We run turning lines for wheel hubs in our own plants, and our own fitters repair the machines. We need a floor-standing six-axis robot arm with a twin gripper, to load and unload the lathes.

1. Volume: 300 a year. A middle-priced product; repairs over its life count as much as the purchase.
2. Payload 20 kg, gripper included. Reach 1,580 mm from the first axis to the wrist centre.
3. At least 150° of turn each way about the vertical, and 130°/s on each of the three main axes. Repeatability within 0.1 mm.
4. The hub weighs 1.4 kg. It has a 124 mm flange, is 66 mm long, and is held by a neck 54 mm across and 14 mm long. One visit to the lathe must take out the finished hub and put in a blank. The blank must be pressed home in the chuck over the last 4 mm.
5. No hub may drop if air or power fails, even while the arm brakes at 2 g.
6. Tool face to ISO 9409-1-50-4-M6. Foot for four M16 on a 340 mm square, as on our other stands.
7. It stands on the hall's concrete without foundation work, within 1.5 by 1.2 m of floor, and weighs at most 550 kg complete.
8. Coolant splash and steel chips all day.
9. Supply: three-phase 400 V at 10 kVA, and air at 0.6 MPa. The controller has its own cabinet.
10. Our fitters must be able to change any motor with the arm in place, and to find each axis's zero again without measuring gear.
11. Running into the end of an axis's travel may cost us a small part, never a main one.
12. The maker should be a general machine builder with machining, gear cutting, grinding, sheet metal and welding, and with suppliers for castings, forgings, mouldings, rubber, coatings, drives and electrics.

The designer's answer:

**What the hubs and the reach ask of the axes**

1. **Load cases.** I take the 20 kg as acting 60 mm beyond the tool face. At full stretch that is 1,581 mm from the shoulder axis, so the payload alone asks 20 x 9.81 x 1.581 = 310 N m there. With the links I estimate 970 N m at the shoulder (J2) and 360 N m at the elbow (J3). An emergency stop at full stretch tips the base with about 2,950 N m, also an estimate.

2. **Link lengths.** The shoulder stands 190 mm ahead of the first axis. The lower arm is 662 mm, and the forearm is 705 mm, set 185 mm above the elbow. Stretched out, 190 + 662 + √(705² + 185²) = 1,581 mm. A round 660 mm would fall 1 mm short.

**Where the drives sit**

3. **The elbow's drive is at the elbow.** A parallel link would let it stand at the shoulder. Motor, reducer and input gear weigh about 16 kg, so this would save J2 16 x 9.81 x 0.66 = 104 N m. It would also add a rod and its bearings, and would limit the arm's swing. J2 can carry the 104 N m, so the link loses.

4. **One lower arm, on one side.** A fork round both joints would need a second casting and a second pair of bearings in line. The reducers' own main bearings take the load from one side. The arm is a closed box, because the load hangs beside it and twists it.

5. **Main reducers.** At 3,000 rpm a ratio near 121 gives 148°/s. I choose cycloidal units for their shock capacity.
   - J1: 2 kW. The motor stands off the axis, so that the cables can rise through a hollow reducer. Ratio 86/26 x 36.75 = 122. Payload inertia is 20 x 1.77² = 63 kg m²; with links and rotor I estimate 170. A stop in 0.3 s then takes about 1,460 N m, against a peak of 1,850. The maker's data must still show that its main bearings take the 2,950 N m.
   - J2: 3.5 kW, 1,078 N m rated against 970.
   - J3: 1.5 kW, 412 N m rated against 360.

6. **Wrist motors in the forearm.** Moved back to the elbow, the two 400 W motors would spare J3 only 1.6 x 9.81 x (0.545 + 0.42) = 15 N m, and would need concentric shafts through J4. Instead each drives a 9 mm toothed belt along one side of the fork. One belt turns the J5 reducer. The other turns a pair of mitre gears that feed J6. J6 therefore turns when J5 moves, and the controller must cancel that.
   - J4 and J5 carry 20 x 9.81 x 0.19 = 37 N m, against 76 and 63 rated.
   - J6 is rated at 25 N m, so a full 20 kg may lie 127 mm off its axis. One hub at 154 mm asks 2.1 N m.
   - The tool flange is 80 mm across, but its last 8 mm are turned down to the standard's 63. With 80 mm right up to the face, a tool that centres on the rim wouldn't fit.

**Holding on to two hubs**

7. **A flat bar with two three-jaw grippers.** They stand 308 mm apart, and half a turn of J6 swaps them. Each has a closing spring, which gives 180 N a jaw without air. On serrated, hardened fingers, at a friction of 0.2, that holds 3 x 180 x 0.2 = 108 N. At 2 g the hub and the pusher ask 1.4 x 9.81 x 3 + 11 = 52 N, and a grip by friction should hold twice its load. A spring of 120 N would hold only 72 N. The air gives 215 N a jaw at 0.5 MPa, so about 258 at 0.6, which leaves 78 N to open the jaws against the spring.

8. **A sprung star between the fingers** follows the released hub for 5 mm and presses it into the chuck. It starts at 11 N and ends at 8 N.

**Standing on plain concrete**

9. **Floor plate.** It is 1,300 x 1,000 x 20 mm, on four M20 chemical anchors. With the arm over a corner, one M16 base bolt sees about 2,950 / (0.34 x √2) = 6.1 kN. With the arm to one side, tipping on the foot's edge, two anchors 0.66 m away see about 2,950 / 2 / 0.66 = 2.2 kN each.

10. **Materials.** The base is cast iron; turret and lower arm are ductile iron. From the elbow outward the castings are A356 aluminium, since each kilogram there loads J2 and J3.

**Ends of travel**

11. **Buffers on J1, J2 and J3.** J1 also has a soft steel dog that meets a block on the base. The dog's tongue is 30 high and 18 thick, with the blow 29 mm from its root. It yields at 225 x 30 x 18² / 4 / 29 = 18.9 kN, before screws or castings give, and is then replaced. But at full speed and stretch J1 brings 170 x 2.58² / 2 = 566 J, for which the tongue would have to give 566 / 18,900 = 30 mm. That is more than its lever, so it may tear or slip past the block.

**Cables, air and coolant**

12. **Cables.** Seven cables and an air tube pass a clamp under the base's deck, lie in a slack loop, and rise through a 47 mm liner to a clamp on the turret. With at least 1 m between the clamps, 170° of turn stays well within torsion cable's 360° a metre. A 40 mm conduit takes three of them on up the lower arm. The wrist's leads lie in a three-turn coil behind J4 and pass through its 24 mm tube.

13. **Coolant.** The covers of elbow, fork and connector box, and the battery hood, sit on 1 mm rubber gaskets. The cable box lid has none: its box is open to the turret behind, so a gasket there would not keep coolant out. Lip seals and O-rings close the grease rooms. Water on the turret runs into a trough over the base's deck and out through two 8 mm holes.

**Making it at 300 a year**

- Links and covers: sand castings. This number would not repay die-casting tools. The shapes get draft, cores that can be supported, and stock on machined faces.
- Seats of the main reducers: milled, then bored. Both seats of the lower arm are cut from one side in one set-up, which makes the axes parallel.
- Each output centres its link by a pilot. On the three large drives the dowel stands in a slot, as two close round fits could not take up the scatter of their distance. The three small units have round dowel holes, whose places must be held closely.
- Gears: hobbed from 16MnCr5 and case-hardened. Shafts and flanges: turned.
- Brackets, lids and gaskets: laser-cut.
- Bought: servos with brakes and absolute encoders, reducers, belts, mitre gears, bearings, seals, gripper cylinders, valves and connectors.

**Order of assembly**

1. Join turret, J1 reducer and base upside down; fit the sleeve, and lay in the harness while the base is open below.
2. Set this on the anchored plate. Add the J2 reducer, whose screws the J1 motor would cover, then the J1 and J2 motors and the lower arm.
3. Build the elbow with its J3 and J4 drives on the bench, then hang it on the arm.
4. Add the forearm, wrist, wrist motors and belts.
5. Draw the harness through, grease, and close the covers.
6. Fit valves, tool and air tubes. Set the zeros with pins: 6 mm at J1 to J3, 4 mm at J4 to J6. J6's two notches lie at radii of 40 and 47.5 mm, so it takes two pins on one block, which comes with the arm.

For a change of motor, a prop comes with the arm: a steel post on three legs, 400 to 1,300 mm high by plug-in tubes and a screw, with a rubber-lined fork on top and a strap. The axes that still run bring the elbow or the forearm over it, and the link is strapped down before J2's or J3's motor comes off. The prop must stand at least 500 mm out from the axis that loses its motor, measured level, on the side to which the arm would fall. Under the elbow of an upright lower arm it would not hold J2 at all; there it goes under the forearm. For the motors of J4 to J6 the tool is strapped to it. At 500 mm it bears at most 970 / 0.5 = 1,940 N; it is made for 3,000 N. The prop, the zero pins and their block are not in the model.

**Check against the brief**

- 1, volume and price: the processes suit 300 a year; not costed. Repairs: the reducers' life is to be worked out from the mean load and speed of the hub cycle.
- 2, payload: to be tested. J2 has only a tenth in hand at full stretch and J3 a seventh, and a reducer's rating falls with speed: unless the maker's curves allow these loads at 25 rpm, larger reducers are needed. Reach: met, 1,581 mm.
- 3, turn: met, ±170°. Speed: met by the ratios, 148°/s. Repeatability: to be tested.
- 4, two hubs in one visit: met, though the swap takes all of the 180° that the air tubes leave J6. Pressing home: stroke met, 5 mm; whether 8 N is enough at its end is to be tested.
- 5, grip without air: 108 N against 52 N along the hub's axis, twice the load; the friction, and braking sideways, which tips the hub, are to be tested. So is whether 0.6 MPa opens the jaws fully, as the spring's force rises on the way.
- 6, foot: met. Tool face: met in screws, recess, dowel and rim.
- 7, floor: area met, 1.3 x 1.0 m; the thickness and strength of the hall's concrete, which the anchors need, are to be asked of the buyer. Mass: 434 kg estimated, to be weighed; 40 kg more would still pass.
- 8, coolant and chips: to be tested. J4's outer gap is a labyrinth, not a seal, and the cable box lid has no gasket. The parts list must also name a protection class for motors, valves and plugs.
- 9, supply: the motors' ratings add up to 8.55 kW; the draw in a cycle is to be tested. If it passes 10 kVA, the controller must hold the axes back.
- 10, motors and zeros: the layout allows both, but neither is shown until the prop, pins and block are drawn. A motor takes its brake with it, so the arm must be propped first; how firmly the prop stands under each link is to be tested.
- 11, end of travel: open at J1, to be tested once its tongue is redrawn for 566 J. Missed at J2 and J3, whose buffers suit teaching speed only; at full speed they rely on the controller's limits. J4 to J6 have no stops at all, and rely on those limits alone.
- 12, maker: the processes fit his shops and suppliers, except the hardening of gears and fingers and the winding of the stars' springs, for which suppliers must be found.

Other trade-offs: this tool's air tubes keep J4 and J6 within 90° each way of their rest position. The lower arm would meet the floor at about 130° forward, before its buffer acts at 141°, so the controller must bar that zone until the stop is moved. The conduit has 280 mm free over the elbow, of which J3 takes up 250 at worst.

**To be done next**

This is not in the model that follows yet, and it holds up the release.

- End stops: a tongue that yields further on J1, and replaceable, yielding ones on J2 to J6, all worked out for full speed; J4 and J6 then turn less than 180° each way, of which this tool uses 90°. J2's forward stop moves to 120°, where the elbow's axis is still 520 - 662 x cos 60° = 189 mm up.
- Prop, zero pins and block: to be drawn.

design.py (build123d, millimetres) builds the pieces and their assembly, and ends with product, the parts list, where each made piece names the folder of its shop programs. Part 1 of 5:

FILE: design.py
"""Six-axis industrial arm, 20 kg, reach 1580, with a twin three-jaw gripper for lathe tending."""
import math
from functools import cache

from build123d import *


def ring(pcd, count, start=0, at=(0, 0)):
    """Points evenly spaced on a bolt circle."""
    return [(at[0] + x, at[1] + y) for x, y in (polar(pcd / 2, start + 360 * k / count) for k in range(count))]


def polar(radius, angle):
    return radius * math.cos(math.radians(angle)), radius * math.sin(math.radians(angle))


def grid(xs, ys):
    return [(x, y) for x in xs for y in ys]


def box(x0, x1, y0, y1, r):
    """The corner circles of a rectangle with round corners."""
    return [(x1 - r, y0 + r, r), (x1 - r, y1 - r, r), (x0 + r, y1 - r, r), (x0 + r, y0 + r, r)]


J2_X, J2_Z = 190, 520
ARM_L = 662  # J2 to J3
ELBOW_UP = 185  # J3 to the forearm's axis
FORE_L = 705  # along the forearm, to the wrist centre
WRIST_L = 130  # wrist centre to the tool face
RANGES = {"J1": (-170, 170), "J2": (-60, 139), "J3": (-160, 80), "J4": (-360, 360), "J5": (-115, 115), "J6": (-450, 450)}
J2_REAR_STOP, J2_STOP, J3_STOPS = RANGES["J2"][0] - 2, RANGES["J2"][1] + 2, (RANGES["J3"][0] - 3, RANGES["J3"][1] + 3)  # where the buffers meet
BUFFER_D, BUFFER_H = 28, 14
BASE_TURN, J2_LEAN, J3_BEND, J5_BEND, J6_TURN = 12, -9, 42, 57, 33

# ---- Threads and screws: pitch, clearance hole, head, counterbore, key
PITCH = {3: 0.5, 4: 0.7, 5: 0.8, 6: 1, 8: 1.25, 10: 1.5, 12: 1.75, 14: 2, 16: 2, 20: 2.5}
CLEAR = {3: 3.4, 4: 4.5, 5: 5.5, 6: 6.6, 8: 9, 10: 11, 12: 13.5, 14: 15.5, 16: 18, 20: 22}
HEAD = {3: 5.5, 4: 7, 5: 8.5, 6: 10, 8: 13, 10: 16, 12: 18, 14: 21, 16: 24}
SINK = {3: 6.5, 4: 8.5, 5: 9.5, 6: 11.5, 8: 14.5, 10: 17.5, 12: 19.5, 14: 24.5, 16: 28}
KEY = {3: 2.5, 4: 3, 5: 4, 6: 5, 8: 6, 10: 8, 12: 10, 14: 12, 16: 14}
LEAD = 0.6  # lead-in chamfer of bores and spigots
FIT = 0.04  # a pilot's clearance, taken off the spigot
PRESS, LARGE_PRESS, SLIDE = 0.01, 0.02, 0.02  # a bearing's inner ring is pressed on its shaft (k5; from 50 up, m5), its outer ring slides in its bore (H7)
FINE = 1.5  # pitch of the gland and bulkhead threads
PORT_M, DRAIN_M, PORT_PITCH, PORT_L = 8, 10, 1, 8  # taper plugs, DIN 906
ZERO_D, WRIST_ZERO_D = 6, 4  # mastering: pin holes (H7) or notches in two links, in line at the axis's zero (J3: at -90)
DOWEL_D, DOWEL_IN = 10, 12  # one in each cycloidal reducer's output face
PIN_D, PIN_IN = 5, 6  # the dowels of the neck and the grippers
DOWEL_SLACK = 1  # a dowel that only clocks stands in a slot, FIT wider than it, which reaches so far each way toward the fit that centres the piece

# ---- Seals
CORD, GROOVE_W, GROOVE_H = 3, 4, 2.3  # face O-rings: squeezed 23%, the groove filled to 77%
MOTOR_RING, SLEEVE_RING, J1_RING = 116, 64, 160  # their bores
SMALL_CORD, STEP_W, STEP_H = 1.5, 2, 1.15  # O-rings in a step round a pilot: squeezed 23%, the step filled to 77%
CONE_WASHER = {12: (12.6, 18, 1.8), 14: (14.6, 21, 2)}  # hardened, pressed flat under the carriers' screws, round whose holes flange sealant is laid
CHANNEL_W, CHANNEL_H = 6, 2  # from a grease port to the reducer's bore
GASKET_T, SQUEEZED = 1, 0.8  # flat gaskets, as cut and as fitted

# ---- Floor plate
PLATE_X0, PLATE_X1, PLATE_W, PLATE_T = -600, 700, 1000, 20
ANCHORS = grid((PLATE_X0 + 50, PLATE_X1 - 50), (-455, 455))
ANCHOR_H = 62

# ---- Base
FOOT_W, FOOT_TOP = 410, 44
BASE_BOLTS = grid((-170, 170), (-170, 170))  # 340 square
BASE_DOWEL_D, BASE_DOWELS = 12, [(120, -190), (-120, 190)]  # the foot has a hole for the first and a slot for the second
BASE_JACKS = grid((-190, 190), (-135, 135))  # M10, to lift the foot off its dowels
BASE_R, BASE_TOP, BASE_WALL = 202, 194, 12
DECK_Z0, DECK_Z1, DECK_SEAT_D = 118, 140, 182  # under and top face of the reducer's pad
WEB_Z0, WEB_Z1 = 115, 137  # the deck between that pad and the wall carries the arm's whole moment
DRAIN_D, WEEPS = 8, (100, 280)  # azimuths at which the trough over the deck drains out through the wall
WEEP_W, WEEP_H = 10, 3  # a notch in the foot lets condensation out of the cable room
SPOT = 2  # depth of a spot face
BOX_X, BOX_W, BOX_TOP = -283, 230, 168  # connector box
BOX_MOUTH = (-97, 97, 56, 150)
BOX_SCREWS = grid((-105, 0, 105), (48, 158))
SOCKETS = {"signal": (5, 120, 24), "air": (50, 128, 12)}  # y, z, thread
POWER_AT, POWER_CUTOUT, POWER_SCREWS = (-42, 78), box(-43, 43, -17.5, 17.5, 2), grid((-51.5, 51.5), (-16, 16))  # heavy-duty connector, size 16B
BOX_PLATE, BOX_PLATE_X = box(-112, 112, 41, 165, 5), BOX_X - SQUEEZED
EARTH_AT = polar(72, 160)  # on the bare underside of the deck
STOP_X, STOP_L, STOP_W, STOP_TOP = -263, 28, 40, 220
STOP_PAD, STOP_SUNK, STOP_PLAY, STOP_BOSS = BOX_TOP + 2, 6, 0.05, 134  # the block stands in a pocket, over a boss under the roof
STOP_PLAN, STOP_SCREWS = box(STOP_X - STOP_L / 2, STOP_X + STOP_L / 2, -STOP_W / 2, STOP_W / 2, 3), grid((STOP_X,), (-9.5, 9.5))
RATING_PLATE = (-276, -216, -108, -62)

# ---- J1: hollow cycloidal reducer, size 100C, and its spur stage
J1_SEAT = 200  # the case's flange against the turret
J1_CASE_D, J1_PILOT_D, J1_CARRIER_D, J1_FLANGE_T, J1_TOP = 250, 199, 176, 25, 212
J1_AZIMUTH = 58  # where the motor stands
J1_MODULE, J1_PINION, J1_WHEEL, J1_UNIT_RATIO = 2, 26, 86, 36.75
J1_MOTOR_AT = polar(J1_MODULE * (J1_PINION + J1_WHEEL) / 2, J1_AZIMUTH)
J1_CASE_SCREWS = [p for k, p in enumerate(ring(233, 16, J1_AZIMUTH)) if k % 8]
J1_CARRIER_SCREWS, J1_DOWEL, J1_ZERO = ring(132, 9, 20), polar(66, 0), polar(189, 120)
J1_INPUT_D, J1_INPUT_TOP, J1_WHEEL_SCREWS = 116, 224, ring(102, 6, 30)
J1_WHEEL_Z, J1_WHEEL_T, J1_CHAMBER_D = 222, 18, 184
J1_BEARING, J1_BEARING_Z = (70, 90, 10), 244  # 6814
J1_SEAL, J1_SEAL_Z = (60, 75, 8), 255
J1_FILL, J1_DRAIN_AZIMUTH, J1_DRAIN_Z = polar(76, 198), 80, 126  # grease goes in at the turret's deck, and out through a drilling in the base's deck to its wall
J1_DRAIN = polar(73, J1_DRAIN_AZIMUTH)
END_PLAY = 0.4  # behind the outer ring of a bearing that only steadies
SLEEVE_D, SLEEVE_BORE, SLEEVE_FLANGE, SLEEVE_T, SLEEVE_SCREWS = 60, 52, 100, 6, ring(84, 4, 45)
LINER_D, LINER_BORE = SLEEVE_BORE - 0.4, 47  # a plastic liner keeps the harness off the steel

# ---- The harness in the base: from the sockets to a clamp under the deck, then in a slack loop round the cable room and up the sleeve
BASE_CLAMP_R, BASE_CLAMP_AZIMUTH, BASE_CLAMP_Z, BASE_CLAMP_D, BASE_CLAMP_L, BASE_CLAMP_PITCH = 135, 235, 77, 56, 20, 68
BASE_CLAMP_SCREWS = [polar(BASE_CLAMP_R + side * BASE_CLAMP_PITCH / 2, BASE_CLAMP_AZIMUTH) for side in (-1, 1)]
LOOP_SWEEP, LOOP_BEND, LOOP_Z, LOOP_LAY = 270, 62, 47, 180  # degrees round the room; radius of the bends in and up; height at its end; degrees by which the bundle is laid up along it
LOOP_R, LOOP_HEADING = LOOP_BEND * (1 + math.sqrt(2)), BASE_CLAMP_AZIMUTH + LOOP_SWEEP + 225  # it comes in to the axis on this heading
AT_WINDOW = {"J1 power": (-37, 81), "J1 signal": (6, 96), "J2 power": (-54, 83), "J2 signal": (-8, 94), "arm power": (-57, 67), "arm signal": (-14, 84), "air": (40, 96), "cells": (0, 96)}  # y and z in the base's wall

# ---- Turret
SKIRT_R, SKIRT_Z0, SKIRT_Z1 = 215, 197, 219
SKIRT_DRAINS = [polar(160, a) for a in (18, 100, 140, 230)]
DRUM_PORTS = ring(172, 4)  # grease in and out, on the far side
DECK_TOP = 268  # J1 motor's seat
CHEEK_Y, CHEEK_T, CHEEK_REAR, CHEEK_TOP = -148, 14, -132, 432
LUG_Z, LUG_X, LUG_HOLE, LUG_BUFFER = 467, -4, (12, -128), (56, -128)
LUG_STEP_X, LUG_SEAT_Z, SADDLE_BLEND = 36, 461, 7  # J2's rear buffer stands a step below the eyebolt's pad
LUG_RELIEF = [(72, LUG_SEAT_Z), (94, LUG_SEAT_Z - 16)]  # the lug falls away before the buffer, so that the arm's flank stays clear while that is pressed flat
EYE_DEPTH, CROWN_Z, CROWN_EYE, SKIRT_EYE_Z, SKIRT_EYE = 24, J2_Z + 152, (J2_X - 10, -22), 250, polar(154, 120)  # with the lug's, three threads for M12 eyebolts, DIN 580
J2_ZERO = (14, 142)  # from the J2 axis: through the boss on the drum into the lower arm
BUMPER_TURN, BUMPER_R, BUMPER_Y = 27, 145, -83  # J2's forward buffer stands on a lug behind the lower arm, and meets a pad on the pedestal
SADDLE_R, DRUM_R, DRUM_Y0, DRUM_Y1 = 124, 133, -50, 8
CABLE_BOX = [(-50, 243), (63, 243), (103, 299), (37, 356), (-50, 295)]
CABLE_BOX_Y, LID_T = -197, 3
LID_SCREWS = [(-41, 252), (58, 252), (91, 298), (37, 344)]
PORT_D, PORT_SCREWS = 32, grid((-27, 27), (-16, 16))  # the conduit's way through a wall
PLINTH_Z, HOOD_R, HOOD_X, HOOD_Y0, HOOD_Y1, HOOD_TOP = 238, 224, -136, -114, 26, 300
HOOD_SCREWS = [(-182, HOOD_Y0 + 6), (-146, HOOD_Y0 + 6), (-208, HOOD_Y1 - 6), (-146, HOOD_Y1 - 6)]
HOOD_LEAD_D, HOOD_LEAD = 12, (-1, 36)  # hole for the cells' lead
HARNESS_Z, HARNESS_SCREWS = DECK_TOP - 2, grid((-54,), (-12, 12))  # the clamp that turns the harness with the turret
HARNESS_H, HARNESS = 10, {"J1 power": (14, 6, 10), "J1 signal": (7, -6, 6), "J2 power": (0, 16, 11), "J2 signal": (-13, 11, 6),
                          "arm power": (-12, -7, 14), "arm signal": (0, -17, 11), "air": (14, -12, 8), "cells": (-2, 3, 4)}  # x, y and diameter of each lead in it
NOSE_X, NOSE_W, BLOW_Z = 222, 60, 213
NOSE_SCREWS, NOSE_DOWEL = grid((-21, 21), (BLOW_Z,)), (0, BLOW_Z)  # level with the blow
DOG_T, DOG_BUFFER = 18, (265, BLOW_Z)
BOARD_AT, BOARD_L, BOARD_W, BOARD_T, STANDOFF_H = (-169, -42), 48, 96, 1.6, 6
CELLS = [(-9.5, 16), (9.5, 16)]  # plus ends of the two AA holders
CELL_PEGS = [(x + dx, y - dy) for x, y in CELLS for dx, dy in ((6, 2.75), (-6, 49.25))]
BOARD_HOLES, BOARD_R, BOARD_SOCKET = grid((-20, 20), (-44, 44)), 2, (7, 41)

# ---- J2 and J3: two-stage cycloidal reducers, sizes 110E and 40E
ARM_Y = -100  # both carriers against the lower arm
J2 = dict(case=244, pilot=205, carrier=182, seat=DRUM_Y0, floor=-14, back=DRUM_Y1, pcd=226, count=12, m=10, out_m=12, o_ring=170, ports=[(-42, -50), (78, 2)], dowel=(0, 66),
          out=[polar(r, a + b) for a in (30, 150, 270) for r, b in ((71, -16), (71, 0), (71, 16), (51, 0))])
J3 = dict(case=190, pilot=160, carrier=135, seat=-58, floor=-22, back=2, pcd=175, count=16, m=8, out_m=14, o_ring=122, ports=[(15, 48)], dowel=(0, -48), out=grid((-43, 43), (-28, 0, 28)))
MAIN_RATIO, INPUT_D, INPUT_L = 121, 38, 86

# ---- Lower arm
HUB2_R, HUB3_R = 108, 87
ARM_SIDE = [(91, 160), (83, 350), (79, 530)]  # half width, height
ARM_FACE = [(-146, -112), (-160, 0), (-185, 145), (-185, 548), (-158, ARM_L), (-148, ARM_L + 90)]  # y, height
FLOOR_Y, CHANNEL_Y, ARM_WALL = -124, -175, 7.5
WINDOW2 = [(0, 0, 95), (30, 121, 16), (-30, 121, 16)]
WINDOW3 = [(0, ARM_L, 72), (-29, 564, 12), (29, 564, 12)]
PADS, PAD_D = [(-61, 167), (61, 167), (-52, 536), (52, 536)], 32
CLAMP_Z, CLAMP_PITCH = (98, 594), 64
GREASE_PORTS = J2["ports"] + [(x, ARM_L + z) for x, z in J3["ports"]]
ARM_DRAINS = grid((-13, 13), (114, 574))  # behind the conduit
CONDUIT_D = 40
HEEL_W, HEEL_RUN = 16, 30  # half width and run-out of the heel on the rear flank, which comes down flat on J2's rear buffer
STRIKER_TURN, STRIKER_R, STRIKER_T, STRIKER_Y = 143, 113, 24, -60  # the lug on the far face that J3's buffers meet
J3_ZERO_R, J3_ZERO_AT = 110, -90

# ---- Elbow housing, about the forearm's axis
BARREL_R, BARREL_X0, BARREL_X1, BARREL_WALL = 85, -88, 206, 7
BAY = [(0, 0, BARREL_R), (88, -30, 32), (88, 30, 32)]  # with the J4 motor's bay on the far side
CONE_X, CONE_R, CONE_SCREWS, SCOOP_D = -182, 49, ring(152, 3, 180), 13
J3_PORT = (0, 74)  # grease out, on the far side
DRUM3_R, WEB_T, WEB_HOLE, WEB_HOLE_D = 100, 34, (113, -112), 33
SIDE_Y, SIDE = -86, (60, 187, -63, 63)
SIDE_SCREWS, SIDE_H, SIDE_HOLLOW = grid((69, 178), (-54, 54)), 26, box(86, 171, -53, 53, 18)
SIDE_PORT, SIDE_ELBOW, SIDE_AIR = (138, -27), (126, 33), (160, 27)
SIDE_BOSS, TIE_MOUNT = (20, 2), (94, -34)
SMALL_CONDUIT_D, FITTING_H, FITTING_L, FITTING_RISE, FITTING_TURN = 21, 18, 54, 45, 200  # the metal elbow leads the valves' conduit away from the cover
HOLDER_AT, HOLDER_TURN, HOLDER_H = (101, -72), 52, 21  # the holder of its far end, on top of the side cover's pad
VALVE_LOOP = [(63, -283, -37), (18, -299, -72), (-30, -281, -78), (-58, -250, -50), (-50, -226, -5), (25, -222, 54), (52, -207, 67), (69, -181, 74), (81, -108, 81)]
SIDE_ROOT_Y, SIDE_DRAFT = -40, 1.3
CONDUIT_BLOCK, CONDUIT_BLOCK_H = [(28, -19, 5), (28, 27, 5), (-19, 27, 5), (-19, 4, 5), (4, -19, 5)], 24  # the box on the large conduit's flange
ANVIL_Y, ANVIL_T, ANVIL_BUFFER_Y = -91, 28, -75  # the two pads on the keel that carry J3's buffers
BRACKET_X, BRACKET_SCREWS = 65, grid((-31,), (-49, 49))  # the arm's two trunks end in sockets here
BRACKET_SOCKETS, BRACKET_PLUG_L = {"power": (-46, -21, 28), "signal": (-46, 21, 24)}, 44  # y, z, thread
CLAMP_LUG_X, CLAMP_LUG_T, CLAMP_LUG_Z, STUMP_Z = 186, 18, 97, BARREL_R + 0.5  # two lugs that hold the casting on the mill, and are cut off last
VALVE_Z, VALVE_Y, VALVE_X = 92, -18, (81, 187)
VALVE_SCREWS = [(-11, -9), (11, 9)]

# ---- Strain wave units, hollow shaft, with their own crossed roller bearings
WAVE32 = dict(od=147, ft=11, pcd=132, m=5, body=115, depth=32.5, outz=25, length=65.5, bore=36, shaft=44, outd=97, pilot=84, opcd=72, on=12, om=5, ind=54, ipcd=45, im=4)
WAVE25 = dict(od=115, ft=9, pcd=102, m=4, body=90, depth=27.5, outz=24, length=58.5, bore=29, shaft=35, outd=76, pilot=70, opcd=57, on=12, om=4, ind=42, ipcd=35.5, im=3)
WAVE20 = dict(od=95, ft=10, pcd=84, m=3, body=74, neck=82, depth=11.5, outz=33, length=51.5, bore=21, shaft=26, outd=62, pilot=56, opcd=46, on=8, om=4, ind=34, ipcd=27.5, im=3)
WAVE_PROUD, WAVE_PILOT = 4.5, 3.5  # each output's spigot stands so far out of its housing, and so deep in the recess that centres the link
WAVE_PIN_D, WAVE_PIN_IN = 4, 4  # a dowel between two of the output's screws clocks the link; both its holes are blind, so that it can't work out into the gears
J4_PIN, J5_PIN, J6_PIN = (polar(w["opcd"] / 2, -180 / w["on"]) for w in (WAVE32, WAVE25, WAVE20))
J6_OUTPUT_TURN, FLANGE_PIN = 180 / WAVE20["on"], (WAVE20["opcd"] / 2, 0)  # in the tool flange that dowel lies on x

# ---- AC servos with brake and absolute encoder
SERVO_J1 = dict(size=130, pilot=110, pilot_h=5, pcd=145, m=8, flange=14, shaft=22, reach=45, key=6, end_m=6, length=185)
SERVO_J2 = dict(SERVO_J1, length=225)
SERVO_J3 = dict(SERVO_J1, length=165)
SERVO_J4 = dict(size=80, pilot=70, pilot_h=3, pcd=90, m=6, flange=9, shaft=19, reach=40, key=6, end_m=5, length=140)
SERVO_WRIST = dict(size=60, pilot=50, pilot_h=3, pcd=70, m=5, flange=7, shaft=14, reach=29, key=5, end_m=0, length=122)

# ---- J4, with its spur pair packed in grease
DISC_X0, DISC_X1, NECK_X, NECK_R = 214, 232, 224, 55
J4_SEAT = DISC_X0 - WAVE32["outz"]
J4_INPUT = DISC_X0 + 1 - WAVE32["length"]
J4_MODULE, J4_PINION, J4_WHEEL, J4_UNIT_RATIO = 1.5, 30, 48, 50
J4_MOTOR_X, J4_MOTOR_Y, J4_WALL_X, J4_WHEEL_T = 105, J4_MODULE * (J4_PINION + J4_WHEEL) / 2, 123, 20
TUBE_D, TUBE_BORE, TUBE_SEAL = 28, 24, (28, 38, 7)
NECK_SCREWS = [polar(48, a + b) for a in (45, 135, 225, 315) for b in (-24, 0, 24)]
NECK_DOWEL, J4_ZERO, J4_PORTS, J4_PORT_DEPTH = (48, 0), (BARREL_R, 0), grid((140,), (-16, 16)), 46  # grease in and out on the far side
NECK_BORE, NECK_SEAT_D, NECK_SEAT_L, NECK_CLAMP_T = 62, 66, 30, 10
NECK_CLAMP_X, NECK_SQUEEZE, NECK_SLIT = NECK_X + NECK_SEAT_L - NECK_CLAMP_T, 0.9, 0.6  # its holes are that share of the leads
COIL_X, COIL_R, COIL_PITCH, COIL_TURNS = -88, 42, 15, 3  # the wrist's leads lie in a loose coil in the rear cover, which takes up J4's turns
NECK_LEADS = {"J5 power": (-8, 8, 6), "J5 signal": (-8, -8, 5), "J6 power": (8, 8, 6), "J6 signal": (8, -8, 5)}  # y, z and diameter in that clamp
BACKLASH = 0.1

# ---- Forearm and wrist
FORK_R, FORK_X0, FORK_Y, SLOT_X, SLOT_Y = 63, 388, 66, 616, 49
CHEEK_HUB_Y, WRIST_Y, J5_SEAT_Y, J5_ROOM = 34, 32, 44, WAVE25["od"] + 1
COVER_H, COVER_WALL = 35, 4
NOSE_EAR = (FORE_L + 62, 0, 5.5)
COVER_SCREWS, FORK_WINDOW = [(333, 0), *grid((476, 620), (-55, 55)), NOSE_EAR[:2]], (384, 582, -33, 33)
BELT_PITCH, BELT_W, BELT_Y, PULLEY_TEETH, BELT5_L, BELT6_L = 5, 9, 88.5, 36, 500, 750  # HTD 5M
J5_MOTOR_X, J6_MOTOR_X = (FORE_L - (length - BELT_PITCH * PULLEY_TEETH) / 2 for length in (BELT5_L, BELT6_L))
J5_UNIT_RATIO, J6_UNIT_RATIO = 80, 50
MOTOR_PLATE, MOTOR_PLATE_T, MOTOR_PLATE_SCREWS = (76, 90), 5, grid((-28, 28), (-38.5, 38.5))
WRIST_R, WRIST_BORE, WRIST_FLOOR_Y, J5_SINK, J5_OUTPUT_Y, J6_SEAT = 44, 66, 22, 1.5, 29, 76
WRIST_RIM_Y = J5_OUTPUT_Y + WAVE_PILOT
J5_ZERO, J6_ZERO_TURN, WRIST_PORT_TURNS = polar(51, 30), 15, (135, 225)
J6_INPUT = J6_SEAT + WAVE20["outz"] + 1 - WAVE20["length"]
J6_OUTPUT = J6_SEAT + WAVE20["outz"]
TRUNNION_SCREWS, TRUNNION_T = ring(77, 6, 30), 6
WRIST_BEARING, WRIST_BEARING_Y = (50, 65, 7), 46  # 6810
CROSS_BEARING, CROSS_BEARING_Y = (12, 28, 8), (42, 60)  # 6001
CROSS_SEAL, CROSS_SEAL_Y = (16, 30, 7), 40  # keeps the mitre gears' grease from these bearings and the belt; its back lies on a shoulder
MITRE_MODULE, MITRE_TEETH, MITRE_BACK, MITRE_NOSE, CROSS_D = 1.5, 24, 32, 14, 12
CAP_T = 12
FLANGE_D, FLANGE_PCD, FLANGE_RECESS = 80, 50, 31.5  # ISO 9409-1-50-4-M6
RIM_D, RIM_H = 63, 8  # that standard's rim, at the tool face
FLANGE_SCREWS, FLANGE_DOWEL = ring(FLANGE_PCD, 4, 45), (FLANGE_PCD / 2, 0)

# ---- Tool
BAR_L, BAR_W, BAR_T, GRIPPER_X = 435, 82, 14, 154
GRIPPER_D, GRIPPER_H, GRIPPER_SCREWS, JAW_W, JAW_SCREWS = 94, 57, ring(70, 3, 180), 20, [(13, 0), (22, 0)]
JAW_STROKE, JAW_RESERVE = 8, 1  # the fingers meet the work so far before the stroke's end
BAR_SPARE_THREADS, BAR_END_THREADS, GRIPPER_DOWELS = grid((-78, -70, 70, 78), (-28, 28)), grid((-5, 5), (0,)), ring(50, 2, 90)
FINGER_L, FINGER_FOOT, FINGER_SCREWS = 65, 10, [(x + JAW_RESERVE, y) for x, y in JAW_SCREWS]
SERRATION_PITCH, SERRATION_H, SERRATIONS = 1.5, 0.6, 7  # hardened teeth across the gripping face
POSTS, POST_D, STAR_FACE, STAR_T = ring(66, 3, 180), 12, 55, 4  # the star's face, on a gripped hub, lies so far under the gripper
POST_BORE, POST_FLOOR, GUIDE_D, GUIDE_L, GUIDE_HEAD = 9, 4, 6, 50, (10, 2.5)  # each post hides a spring on a shoulder screw
STAR_H, STAR_W, STAR_ROOT, STAR_BOSS_D, STAR_BORE = 15, 15, 8, 14, 11  # each post ends in a boss of the star, in which the screw's head stays sunk over the whole travel
STAR_PUSH, STAR_RESERVE = 5, 2  # from where it lies on a gripped hub, the star can push on, and give way, so far
POST_L, STAR_SINK = STAR_FACE - STAR_H - STAR_RESERVE, STAR_FACE + STAR_PUSH - GUIDE_L
STAR_SPRING = dict(wire=0.6, outer=8.6, active_coils=14, free_length=56, fitted_length=POST_L - POST_FLOOR + STAR_RESERVE, ends="closed")  # 3.7 N, and 2.8 N pushed out
WORK_NECK_D, WORK_FLANGE_D = 54, 124

# ---- The four air tubes to the grippers hang beside the forearm in one bundle
AIR_RUN = [(210, -80, 130), (269, -110, 90), (343, -113, 14), (405, -112, -39), (468, -106, -70), (583, -62, -97), (690, 0, -120), (720, 14, -129), (742, 28, -134)]
TIED_AT = (1, 2, 4, 5, 6, 7)
AIR_LOOP = [(24, 92, -32), (44, 138, -48), (0, 180, -59), (-46, 138, -50), (-34, 84, -46)]  # on the tool: a free loop behind the bar, which pays out as the wrist turns

# ---- Frames of the links
BASE = Rot(0, 0, BASE_TURN)
TURRET = Location()
SHOULDER = Pos(J2_X, 0, J2_Z)
ARM = SHOULDER * Rot(0, J2_LEAN, 0)
KNEE = ARM * Pos(0, 0, ARM_L) * Rot(0, J3_BEND, 0)
ELBOW = KNEE * Pos(0, 0, ELBOW_UP)
WRIST = ELBOW * Pos(FORE_L, 0, 0) * Rot(0, J5_BEND, 0)
TOOL = WRIST * Pos(WRIST_L, 0, 0) * Rot(0, -90, 0) * Rot(0, 0, J6_TURN)


# ---- Work planes: each looks out of the metal
def top(z, x=0, y=0):
    return Plane((x, y, z), (1, 0, 0), (0, 0, 1))


def under(z, x=0, y=0):
    return Plane((x, y, z), (1, 0, 0), (0, 0, -1))


def near(y, x=0, z=0):
    return Plane((x, y, z), (1, 0, 0), (0, -1, 0))


def far(y, x=0, z=0):
    return Plane((x, y, z), (1, 0, 0), (0, 1, 0))


def front(x, y=0, z=0):
    return Plane((x, y, z), (0, 1, 0), (1, 0, 0))


def rear(x, y=0, z=0):
    return Plane((x, y, z), (0, 1, 0), (-1, 0, 0))


def radial(radius, azimuth, z):
    """On a round wall about z."""
    return Plane((*polar(radius, azimuth), z), (0, 0, 1), (*polar(1, azimuth), 0))


def flipped(points):
    """The same points, seen from the other side."""
    return [(x, -y) for x, y in points]


PORT_SLOPE = math.degrees(math.atan2(CABLE_BOX[2][1] - CABLE_BOX[3][1], CABLE_BOX[2][0] - CABLE_BOX[3][0]))
PORT = top(0).rotated((0, -PORT_SLOPE, 0))  # the cable box's slanted face
PORT.origin = ((CABLE_BOX[2][0] + CABLE_BOX[3][0]) / 2, (CHEEK_Y + CABLE_BOX_Y) / 2 - 1, (CABLE_BOX[2][1] + CABLE_BOX[3][1]) / 2)

BASE_WEEPS, J1_OUTLET = [radial(BASE_R, a, WEB_Z1 + DRAIN_D / 2 - 1) for a in WEEPS], radial(BASE_R - 3, J1_DRAIN_AZIMUTH, J1_DRAIN_Z)
J1_OUTLET_L, WEEP_L = 125, 28
BUMPER, BUMPER_PAD = near(0).rotated((0, BUMPER_TURN, 0)), near(0, J2_X, J2_Z).rotated((0, J2_STOP + BUMPER_TURN, 0))  # each with its y along the buffer's top
BUMPER_SEAT = Plane(BUMPER.from_local_coords((-BUFFER_H, BUMPER_R, -BUMPER_Y)), BUMPER.y_dir, BUMPER.x_dir - BUMPER.z_dir / 40)  # leans with the lug's draft
HEEL = near(0).rotated((0, -J2_REAR_STOP, 0))  # level at the rear stop
HEEL_X, HEEL_Z = LUG_BUFFER[0] - J2_X, LUG_SEAT_Z + BUFFER_H - J2_Z  # the middle of the buffer's top, from the J2 axis
ANVIL_GAP = STRIKER_T / 2 + BUFFER_H  # from the striker's middle
ANVILS = [(near(0, 0, -ELBOW_UP).rotated((0, STRIKER_TURN - stop, 0)), side) for stop, side in zip(J3_STOPS, (1, -1))]  # each with its y along the striker at that stop
ANVIL_SEATS = [Plane(plane.from_local_coords((side * ANVIL_GAP, STRIKER_R, -ANVIL_BUFFER_Y)), (0, 1, 0), plane.x_dir * -side) for plane, side in ANVILS]
SIDE_SLOPE = SIDE_DRAFT / (SIDE_ROOT_Y - SIDE_Y)
HOLDER_SEAT = Plane((*HOLDER_AT, SIDE[3] + SIDE_SLOPE * (HOLDER_AT[1] - SIDE_Y)), (1, 0, 0), (0, -SIDE_SLOPE, 1))  # leans with the pad's draft
FITTING_AXIS = top(FITTING_H).rotated((0, 90 - FITTING_RISE, 0))
J4_PORT_FACES = [far(BAY[1][0] + BAY[1][2], x, z) for x, z in J4_PORTS]
WRIST_PORTS = [Plane((x, 0, z), (0, 1, 0), (x, 0, z)) for x, z in (polar(WRIST_R + 0.5, turn) for turn in WRIST_PORT_TURNS)]

# ---- Features
ADD, CUT, KEEP = Mode.ADD, Mode.SUBTRACT, Mode.INTERSECT
MIDDLE = ((0, 0),)


def band(circles, inset=0):
    """The outline of a band drawn tight round circles (x, y, r), listed anticlockwise."""
    if len(circles) == 1:
        return Wire.make_circle(circles[0][2] - inset, top(0, *circles[0][:2]))
    pairs = list(zip(circles, [*circles[1:], circles[0]]))
    ways = [math.degrees(math.atan2(b[1] - a[1], b[0] - a[0]) - math.acos((a[2] - b[2]) / math.dist(a[:2], b[:2]))) for a, b in pairs]
    on = lambda c, way: Vector(*c[:2]) + Vector(*polar(c[2] - inset, way))
    edges = []
    for (a, b), before, after in zip(pairs, [ways[-1], *ways], ways):
        edges += [Edge.make_three_point_arc(on(a, before), on(a, before + (after - before) % 360 / 2), on(a, after)), Edge.make_line(on(a, after), on(b, after))]
    return Wire(edges)


def pad(plane, circles, *levels, edge=0, mode=ADD):
    """A boss or pocket with that outline between heights, each a number or (height, inset for draft); edge rounds the last rim."""
    levels = [v if isinstance(v, tuple) else (v, 0) for v in levels]
    if len(levels) == 2 and levels[0][1] == levels[1][1]:
        solid = Solid.extrude(Face(band(circles, levels[0][1])).moved(Pos(0, 0, levels[0][0])), (0, 0, levels[1][0] - levels[0][0]))
    else:
        solid = Solid.make_loft([band(circles, inset).moved(Pos(0, 0, z)) for z, inset in levels], ruled=True)
    if edge:
        solid = solid.fillet(edge, [e for e in solid.edges() if abs(e.center().Z - levels[-1][0]) < 1e-4])
    add(solid.moved(Location(plane)), mode=mode)


def prism(plane, corners, z0, z1, r=0, edge=0, mode=ADD):
    """A polygon with corners of radius r, extruded from z0 to z1; edge rounds the rim at z1."""
    face = Face(Wire.make_polygon([(x, y, z0) for x, y in corners]))
    solid = Solid.extrude(face.fillet_2d(r, face.vertices()) if r else face, (0, 0, z1 - z0))
    if edge:
        solid = solid.fillet(edge, [e for e in solid.edges() if abs(e.center().Z - z1) < 1e-4])
    add(solid.moved(Location(plane)), mode=mode)


def turned(profile, plane=Plane.XY, points=MIDDLE, mode=ADD):
    """A profile of (radius, height) or (radius, height, fillet) revolved about the plane's normal at each point."""
    face = Face(Wire.make_polygon([(p[0], 0, p[1]) for p in profile]))
    for r, z, blend in (p for p in profile if len(p) == 3):
        face = face.fillet_2d(blend, [face.vertices().sort_by_distance((r, 0, z))[0]])
    solid = Solid.revolve(face, 360, Axis.Z)
    add([solid.moved(Location(plane) * Pos(x, y)) for x, y in points], mode=mode)


def tube(plane, d, z0, z1, bore=0, points=MIDDLE, mode=ADD):
    turned([(bore / 2, z0), (d / 2, z0), (d / 2, z1), (bore / 2, z1)], plane, points, mode)


def drilled(plane, points, d, depth, above=1):
    tube(plane, d, -depth, above, points=points, mode=CUT)


def pointed(plane, points, d, depth):
    """Holes that end in a twist drill's point."""
    turned([(0, 1), (d / 2, 1), (d / 2, -depth), (0, -depth - d / 2 / math.tan(math.radians(59)))], plane, points, CUT)


def bored(plane, d, depth, points=MIDDLE):
    """A seat with its lead-in."""
    turned([(0, 0), (d / 2 + LEAD, 0), (d / 2, -LEAD), (d / 2, -depth), (0, -depth)], plane, points, CUT)


def ring_groove(plane, bore):
    """For a face O-ring of that bore."""
    tube(plane, bore + 2 * GROOVE_W, -GROOVE_H, 0, bore=bore, mode=CUT)


def ring_step(plane, pilot):
    """For a small O-ring round a spigot, in the mouth of its bore."""
    drilled(plane, MIDDLE, pilot + 2 * STEP_W, STEP_H, above=0)


def notch(plane, at, depth):
    """A mastering notch, round-bottomed at a point on a rim."""
    pad(plane, [(*at, WRIST_ZERO_D / 2), (at[0] * 1.1, at[1] * 1.1, WRIST_ZERO_D / 2)], -depth, 0, mode=CUT)


def plug_port(plane, depth, above=2, m=PORT_M):
    """A grease way, tapped at its mouth for a taper plug."""
    drilled(plane, MIDDLE, m, PORT_L + 2, above)
    pointed(plane, MIDDLE, tap_drill(m, PORT_PITCH), depth)


def channel(port, radius):
    """The two ends of a grease channel from a port in to that radius."""
    return port, polar(radius, math.degrees(math.atan2(port[1], port[0])))


def grease_way(plane, ends):
    pad(plane, [(x, y, CHANNEL_W / 2) for x, y in ends], -CHANNEL_H, 0, mode=CUT)


def slot_ends(at, toward=(0, 0)):
    """The centres of the two ends of a dowel's slot."""
    heading = math.degrees(math.atan2(toward[1] - at[1], toward[0] - at[0]))
    return ring(2 * DOWEL_SLACK, 2, heading, at)


def dowel_slot(plane, ends, d, depth):
    pad(plane, [(x, y, (d + FIT) / 2) for x, y in ends], -depth, 1, mode=CUT)


def sunk(plane, points, m, sink, depth, above=1):
    """Counterbored clearance holes."""
    turned([(0, above), (SINK[m] / 2, above), (SINK[m] / 2, -sink), (CLEAR[m] / 2, -sink), (CLEAR[m] / 2, -depth), (0, -depth)], plane, points, CUT)


def tap_drill(m, pitch=None):
    return round(m - (pitch or PITCH[m]), 1)


def tapped(plane, points, m, depth, above=1):
    """Blind threads, drilled three pitches deeper."""
    core, end = tap_drill(m) / 2, depth + 3 * PITCH[m]
    turned([(0, above), (m / 2, above), (m / 2, -depth), (core, -depth), (core, -end), (0, -end - core * math.tan(math.radians(20)))], plane, points, CUT)


def keyway_depth(d, width):
    """From the axis to the back of a hub's keyway, DIN 6885."""
    return d / 2 + {4: 1.8, 5: 2.3, 6: 2.8}[width]


def keyway(d, width, z0, z1):
    prism(Plane.XY, [(0, -width / 2), (keyway_depth(d, width), -width / 2), (keyway_depth(d, width), width / 2), (0, width / 2)], z0, z1, mode=CUT)


def half_tooth(module, teeth, radius, backlash):
    """Half the angle that an involute tooth of 20 degrees takes up at a radius."""
    involute = lambda a: math.tan(a) - a
    pitch, pressure = module * teeth / 2, math.radians(20)
    return math.degrees((math.pi * module / 2 - backlash) / (2 * pitch) + involute(pressure) - involute(math.acos(min(pitch * math.cos(pressure) / radius, 1))))


def spur_outline(module, teeth):
    root, tip = module * (teeth / 2 - 1.25), module * (teeth / 2 + 1)
    foot = max(root, module * teeth / 2 * math.cos(math.radians(20)))
    flank = [(r, half_tooth(module, teeth, r, BACKLASH)) for r in (foot + (tip - foot) * f for f in (0, 0.15, 0.4, 0.7, 1))]
    edges, step, wide = [], 360 / teeth, flank[0][1]
    for a in (k * step for k in range(teeth)):
        up, down = [Vector(*polar(r, a - h)) for r, h in flank], [Vector(*polar(r, a + h)) for r, h in flank[::-1]]
        edges += [Edge.make_spline(up), Edge.make_three_point_arc(up[-1], polar(tip, a), down[0]), Edge.make_spline(down),
                  Edge.make_three_point_arc(polar(root, a + wide), polar(root, a + step / 2), polar(root, a + step - wide))]
        if foot > root:
            edges += [Edge.make_line(polar(root, a - wide), up[0]), Edge.make_line(down[-1], polar(root, a + wide))]
    return Face(Wire(edges))


# ================================================================ Castings. Each body takes the stock that its machined faces get.
# Where ribs, bosses and pads meet a wall, the smaller blends are left sharp
@cache
def base_body(stock=0):
    z0, inner = PLATE_T, BASE_R - BASE_WALL
    with BuildPart() as base:
        pad(top(0), box(-FOOT_W / 2, FOOT_W / 2, -FOOT_W / 2, FOOT_W / 2, 32), (z0 - stock, -stock / 24), (FOOT_TOP, 1), edge=3)
        turned([(0, z0), (BASE_R, z0), (BASE_R - 4, BASE_TOP), (0, BASE_TOP)])
        pad(top(0), box(BOX_X - 20, -120, -BOX_W / 2 - 3, BOX_W / 2 + 3, 12), (z0 - stock, -stock / 49), (BOX_TOP, 3), edge=5)
        pad(top(0), box(STOP_X - 19, STOP_X + 22, -28, 28, 5), (BOX_TOP - 5, 0), (STOP_PAD + stock, 0.04 * (7 + stock)))
        prism(near(0), [(BOX_X - 40, 0), (BOX_X - stock * 1.8, 0), (BOX_X - stock * 0.6, BASE_TOP), (BOX_X - 40, BASE_TOP)], -BOX_W, BOX_W, mode=CUT)
        turned([(0, BASE_TOP + 1), (inner - 4, BASE_TOP + 1), (inner - 6, WEB_Z1, 8), (104, WEB_Z1, 5), (98 - stock, DECK_Z1 + 3 + stock), (0, DECK_Z1 + 3 + stock)], mode=CUT)
        turned([(0, WEB_Z1 - 4), (11, WEB_Z1 - 4), (9, BASE_TOP), (0, BASE_TOP)], top(0), [J1_ZERO])
        turned([(0, 0), (inner - 10, 0), (inner - 10, 36, 8), (inner - 1, 50, 8), (inner - 3, WEB_Z0, 10), (0, WEB_Z0)], mode=CUT)
        pad(front(0), box(*BOX_MOUTH, 8), BOX_X - 10, BOX_X + 20, mode=CUT)
        room = Solid.extrude(Face(band(box(BOX_X + 17, -150, 10 - BOX_W / 2, BOX_W / 2 - 10, 6))).moved(Pos(0, 0, 36)), (0, 0, BOX_TOP - 46))
        add(room.fillet(5, room.edges().filter_by(Plane.XY)) - Solid.make_cylinder(BASE_R, BASE_TOP), mode=CUT)
        pad(front(0), box(-75, 75, BOX_MOUTH[2], 104, 8), -215, -150, mode=CUT)
        pad(top(0), box(STOP_X - STOP_L / 2, 3 - BASE_R + BASE_WALL / 2, -26, 26, 4), BOX_TOP - 4, STOP_BOSS, edge=3)
        drilled(top(BASE_TOP), MIDDLE, SLEEVE_D - 2 * stock, 100)
    return base.part


FOOT_SLOT, J1_SLOT = slot_ends(BASE_DOWELS[1], BASE_DOWELS[0]), slot_ends(J1_DOWEL)


def make_base():
    with BuildPart() as base:
        add(base_body())
        bored(top(DECK_Z1 + 3), J1_CARRIER_D, 3)
        drilled(under(WEB_Z0), MIDDLE, DECK_SEAT_D, DECK_Z0 - WEB_Z0)
        bored(under(DECK_Z0), SLEEVE_D, 10)
        drilled(top(DECK_Z1), J1_CARRIER_SCREWS, CLEAR[12], 23)
        dowel_slot(top(DECK_Z1), J1_SLOT, DOWEL_D, DOWEL_IN)
        drilled(top(BASE_TOP), [J1_ZERO], ZERO_D, 12)
        for weep in BASE_WEEPS:
            pointed(weep, MIDDLE, DRAIN_D, WEEP_L)
        pad(under(PLATE_T), [(0, -y, WEEP_W / 2) for y in (BASE_R - 30, FOOT_W / 2 + 8)], -WEEP_H, 1, mode=CUT)
        tapped(under(DECK_Z0), [*SLEEVE_SCREWS, *flipped([EARTH_AT])], 5, 12)
        tapped(under(WEB_Z0), flipped(BASE_CLAMP_SCREWS), 5, 10)
        ring_groove(top(DECK_Z1), J1_RING)
        ring_groove(under(DECK_Z0), SLEEVE_RING)
        pointed(top(DECK_Z1), [J1_DRAIN], 8, DECK_Z1 - J1_DRAIN_Z + 1)
        plug_port(J1_OUTLET, J1_OUTLET_L, m=DRAIN_M)
        grease_way(top(DECK_Z1), channel(J1_DRAIN, 34))
        sunk(top(FOOT_TOP), BASE_BOLTS, 16, SPOT, 30)
        drilled(top(FOOT_TOP), BASE_DOWELS[:1], BASE_DOWEL_D, 30)
        dowel_slot(top(FOOT_TOP), FOOT_SLOT, BASE_DOWEL_D, 30)
        drilled(top(FOOT_TOP), BASE_JACKS, 10, 30)
        tapped(rear(BOX_X), flipped(BOX_SCREWS), 5, 11)
        pad(top(STOP_PAD), STOP_PLAN, (-STOP_SUNK, -STOP_PLAY), (1, -STOP_PLAY), mode=CUT)
        tapped(top(STOP_PAD - STOP_SUNK), STOP_SCREWS, 10, 22)
    return base.part


def hood_outline(inset=0, side=0):
    """The plan of the battery hood: the skirt's arc behind, straight in front."""
    r, x, y0, y1 = HOOD_R - inset, HOOD_X - inset, HOOD_Y0 + inset + side, HOOD_Y1 - inset - side
    a, b = (-math.sqrt(r * r - y0 * y0), y0), (-math.sqrt(r * r - y1 * y1), y1)
    face = Face(Wire([Edge.make_line(a, (x, y0)), Edge.make_line((x, y0), (x, y1)), Edge.make_line((x, y1), b), Edge.make_three_point_arc(b, polar(r, 190), a)]))
    return face.fillet_2d(4, face.vertices())

def pedestal(inset, x0, z0):
    """The box that carries the shoulder drum: upright at first, then leaning forward."""
    side, back = CHEEK_Y + inset * 1.4, DRUM_Y1 - 4 - inset
    plan = Face(Wire.make_polygon([(x, y, 312) for x, y in ((x0, side), (152 - inset * 0.4, side), (206 - inset, -45), (206 - inset, back), (x0, back))]))
    plan = plan.fillet_2d(12 - 0.6 * inset, [v for v in plan.vertices() if v.X > x0 + 1 or v.Y > side + 1])
    swing = Solid.make_box(200, 100, 300).moved(SHOULDER * Rot(0, J2_STOP, 0) * Pos(HUB2_R - 202 + inset, ARM_Y - 99 + inset, 0))  # room for the lower arm at its forward stop
    return Solid.extrude(plan, (0, 0, z0 - 312)).fuse(Solid.extrude(plan, (66, 0, 128))) - swing


def drum_pocket(unit, drum, stock):
    """The cast hollow behind a cycloidal reducer, and the cored hole for its motor's pilot."""
    r, ledge, motor = unit["pilot"] / 2, 4 - unit["floor"] + stock, SERVO_J1["pilot"] / 2 - 4
    turned([(0, 70), (r - 0.7 * stock, 70), (r - 1.1 * stock, ledge), (r - 7 + 0.5 * stock, ledge), (r - 9, -unit["floor"], 3), (motor + 1, -unit["floor"]), (motor, 0), (motor, -20), (0, -20)], drum, mode=CUT)


def motor_pad(unit, x, z, stock):
    half = SERVO_J1["size"] / 2 + 1
    pad(far(0, x, z), box(-half, half, -half, half, 19), (unit["back"] - 2, -0.6), (unit["back"] + stock, 0.3 * stock))


@cache
def turret_body(stock=0):
    drum, root = near(0, J2_X, J2_Z), SKIRT_Z1 - 8
    with BuildPart() as turret:
        add(pedestal(0, 40, root))
        prism(near(0), [(CHEEK_REAR, root - 12), (112, root - 12), (112, LUG_Z - 2), (LUG_X, LUG_Z - 2), (LUG_X, 424), (CHEEK_REAR, 335)], -CHEEK_Y - CHEEK_T, -CHEEK_Y, r=9, edge=6)
        prism(near(0), CABLE_BOX, -CHEEK_Y - 2, -CABLE_BOX_Y + stock, r=6)
        fillet([e for e in turret.edges() if e.bounding_box().max.Y < CHEEK_Y + 0.1 and e.bounding_box().min.Y > CHEEK_Y - 0.1 and -51 < (e @ 0.5).X < 104 and 240 < (e @ 0.5).Z < 357], 3)
        tube(top(0), 2 * SKIRT_R + 60, root - 20, SKIRT_Z1)
        fillet([e for e in turret.edges().filter_by_position(Axis.Z, SKIRT_Z1 - 0.01, SKIRT_Z1 + 0.01) if e.length < 1000], 7)
        turned([(0, root), (SKIRT_R - 3, root), (SKIRT_R - 3, root + 3), (SKIRT_R - 7, SKIRT_Z1 - 0.5), (SKIRT_R - 4, SKIRT_Z1 + 8), (SKIRT_R + 90, 300), (SKIRT_R + 90, 700), (0, 700)], mode=KEEP)
        pad(top(0), [(0, 0, SKIRT_R)], (SKIRT_Z0 - stock, -0.6 * stock / 22), (SKIRT_Z1, 0.6), edge=8)
        pad(top(0), box(LUG_X, 116, CHEEK_Y, -108, 5), (416, 4), (432, 0), (LUG_Z + stock, 0))
        add(pedestal(10, 20, SKIRT_Z1) - Solid.make_cylinder(SADDLE_R + 10, 200, near(20, J2_X, J2_Z)), mode=CUT)
        prism(near(0), [(-70, SKIRT_Z1 - 4), (60, SKIRT_Z1 - 4), (60, 420), (J2_X, J2_Z), (76, 584), (-70, 322)], 37, 48, r=6)  # gusset
        drilled(near(-48), [(-4, 322)], 76, 12)
        prism(BUMPER_PAD, [(-18, SADDLE_R - 4), (STRIKER_T, SADDLE_R - 4), (STRIKER_T, BUMPER_R + 15), (0, BUMPER_R + 15), (0, BUMPER_R + 7)], -BUMPER_Y - 28, -BUMPER_Y + 15)
        pad(BUMPER_PAD, box(-60, 0, SADDLE_R - 10, BUMPER_R + 22, 2), -BUMPER_Y - 19, -BUMPER_Y + 19, mode=CUT)
        turned([(0, 48), (SADDLE_R, 48), (SADDLE_R, -CHEEK_Y, SADDLE_BLEND), (SADDLE_R + 9, 0.5 - CHEEK_Y), (SADDLE_R + 9, 160), (0, 160)], drum, mode=CUT)
        prism(near(0), [*LUG_RELIEF, (LUG_RELIEF[1][0], LUG_Z + 10), (LUG_RELIEF[0][0], LUG_Z + 10)], 100, 160, mode=CUT)
        pad(drum, [(0, 0, DRUM_R)], 48, 2 - DRUM_Y1, edge=6)
        tube(drum, J2["case"] - 2, 40, -DRUM_Y0 + stock)
        pad(top(0, J2_X), box(-30, 24, -46, 2, 6), (J2_Z + DRUM_R - 12, -1), (CROWN_Z + stock, 0))
        motor_pad(J2, J2_X, J2_Z, stock)
        drum_pocket(J2, drum, stock)
        turned([(136, 190), (205, 190), (204, 210, 5), (136, 210, 5)], mode=CUT)
        tube(top(0), 273, 190, J1_SEAT - stock, mode=CUT)
        pad(top(0), [(0, 0, 133)], (SKIRT_Z1 - 4, 0), (230, 1), edge=5)
        pad(top(0), [(0, 0, 103)], (225, 0), (HARNESS_Z, 1), edge=6)
        pad(top(0, *J1_MOTOR_AT).rotated((0, 0, J1_AZIMUTH)), box(-65, 65, -65, 65, 18), (SKIRT_Z1 - 4, -1), (DECK_TOP + stock, stock / 53))
        prism(near(0), [(-156, SKIRT_Z1 - 4), (-32, SKIRT_Z1 - 4), (-32, CHEEK_TOP), (-156, 337)], -57, -46, r=8)  # far cheek with its rim
        prism(near(0), [(-156, SKIRT_Z1 - 4), (-148, SKIRT_Z1 - 4), (-148, 333), (-32, CHEEK_TOP - 10), (-32, CHEEK_TOP), (-156, 337)], -50, -32, r=3)
        pad(top(0), [(*SKIRT_EYE, 16)], (SKIRT_Z1 - 4, -4), (SKIRT_EYE_Z + stock, stock / 9))
        extrude(hood_outline().moved(Pos(0, 0, 210)), PLINTH_Z - 210, dir=(0, 0, 1))
        extrude((hood_outline() - Face(Wire.make_circle(206))).moved(Pos(0, 0, SKIRT_Z0 - stock)), 14 + stock, dir=(0, 0, 1))
        extrude((hood_outline(11) - Face(Wire.make_circle(139))).moved(Pos(0, 0, 205)), 19, dir=(0, 0, 1), mode=CUT)
        prism(near(0), [(204, SKIRT_Z0 - stock), (NOSE_X + stock, SKIRT_Z0 - stock), (NOSE_X + stock, 254 - stock), (200, 280), (188, 250), (188, 203), (204, 203)], -NOSE_W / 2 - 1, NOSE_W / 2 + 1)
        prism(near(0), [(-36, 262), (-28, 251), (47, 251), (52, 262), (68, 264), (84, 289), (78, 307), (48, 333), (27, 333), (-42, 290), (-42, 264)], -CHEEK_Y - CHEEK_T - 1, 210, r=3, mode=CUT)
        drilled(PORT, MIDDLE, PORT_D, 22)
        turned([(0, 190), (J1_PILOT_D / 2 - stock, 190), (J1_PILOT_D / 2 - stock, J1_TOP + 1 - stock), (J1_CHAMBER_D / 2, J1_TOP + 1 - stock), (J1_CHAMBER_D / 2, J1_BEARING_Z + 4, 4), (58, J1_BEARING_Z + 4),
                (55 - 1.5 * stock, J1_BEARING_Z + 2 - stock), (SLEEVE_D / 2 + 2, J1_BEARING_Z + 2 - stock), (SLEEVE_D / 2 + 2, DECK_TOP + 10), (0, DECK_TOP + 10)], mode=CUT)
        drilled(top(DECK_TOP), [J1_MOTOR_AT], 62, DECK_TOP - J1_TOP - 1, above=10)
    return turret.part


def reducer_seat(unit, x, z):
    """The bore, screw ring and motor seat that a cycloidal reducer and its servo need in a drum. The motor's pilot runs right through, so that both are cut from one side, in line."""
    back = far(unit["back"], x, z)
    bored(near(unit["seat"], x, z), unit["pilot"], unit["floor"] - 4 - unit["seat"])
    bored(back, SERVO_J1["pilot"], unit["back"] - unit["floor"] + 1)
    ring_groove(back, MOTOR_RING)
    sunk(back, ring(unit["pcd"], unit["count"], 180 / unit["count"]), unit["m"], unit["m"] + 2, unit["back"] - unit["seat"] + 1, above=0)
    tapped(back, ring(SERVO_J1["pcd"], 4, 45), 8, 14, above=0)


def make_turret():
    motor = top(DECK_TOP, *J1_MOTOR_AT)
    with BuildPart() as turret:
        add(turret_body())
        bored(under(J1_SEAT), J1_PILOT_D, J1_TOP + 1 - J1_SEAT)
        bored(under(J1_BEARING_Z + 2), J1_BEARING[1] + SLIDE, J1_BEARING[2] - 2 + END_PLAY)
        bored(under(J1_BEARING_Z + J1_BEARING[2] + END_PLAY), J1_SEAL[1], J1_SEAL[2] + 1 - END_PLAY)
        tapped(under(J1_SEAT), flipped(J1_CASE_SCREWS), 10, 17)
        bored(motor, SERVO_J1["pilot"], SERVO_J1["pilot_h"] + 1)
        ring_groove(motor, MOTOR_RING)
        drilled(top(HARNESS_Z), [J1_FILL], 8, 19)
        tapped(motor, ring(SERVO_J1["pcd"], 4, J1_AZIMUTH + 45), 8, 13)
        reducer_seat(J2, J2_X, J2_Z)
        drilled(far(DRUM_Y1, J2_X, J2_Z), DRUM_PORTS, 8, 24)
        drilled(top(SKIRT_Z1), SKIRT_DRAINS, DRAIN_D, 12)
        tapped(near(CABLE_BOX_Y), LID_SCREWS, 5, 10)
        tapped(PORT, PORT_SCREWS, 4, 5)
        for z, eye in ((LUG_Z, LUG_HOLE), (CROWN_Z, CROWN_EYE), (SKIRT_EYE_Z, SKIRT_EYE)):
            tapped(top(z), [eye], 12, EYE_DEPTH)
        drilled(near(DRUM_Y0, J2_X, J2_Z), [J2_ZERO], ZERO_D, DRUM_Y1 - DRUM_Y0)
        pad(top(LUG_SEAT_Z), box(LUG_STEP_X, 100, -160, -98, 1), 0, 10, mode=CUT)
        tapped(top(LUG_SEAT_Z), [LUG_BUFFER], 6, 11)
        tapped(top(HARNESS_Z), HARNESS_SCREWS, 5, 10)
        tapped(top(PLINTH_Z), HOOD_SCREWS, 4, 9)
        tapped(top(PLINTH_Z, *BOARD_AT), BOARD_HOLES, 3, 7)
        tapped(front(NOSE_X), NOSE_SCREWS, 10, 19)
        drilled(front(NOSE_X), [NOSE_DOWEL], 12, 14)
        drilled(top(SKIRT_Z1), [J1_ZERO], ZERO_D, 12)
    return turret.part


@cache
def battery_hood_body(stock=0):
    h, rim = HOOD_TOP - PLINTH_Z, 5
    shell = lambda z0, z1, inset: Solid.make_loft([hood_outline(inset + lean, 11).outer_wire().moved(Pos(0, 0, z)) for z, lean in ((z0, 0), (z1, 1.6))], ruled=True)
    with BuildPart() as hood:
        add(shell(1, h, 1))
        fillet(hood.faces().sort_by(Axis.Z)[-1].edges(), 2.5)
        loft([hood_outline().moved(Pos(0, 0, -stock)), hood_outline(0.3).moved(Pos(0, 0, rim))], ruled=True)
        hollow = shell(-4, h - COVER_WALL, 1 + COVER_WALL)
        add(hollow.fillet(2, hollow.faces().sort_by(Axis.Z)[-1].edges()), mode=CUT)
    return hood.part


def make_battery_hood():
    with BuildPart() as hood:
        add(battery_hood_body())
        drilled(top(5), HOOD_SCREWS, CLEAR[4], 6)
        drilled(front(HOOD_X, 0, -SQUEEZED), [HOOD_LEAD], HOOD_LEAD_D, 9)  # the hood stands on its gasket
    return hood.part
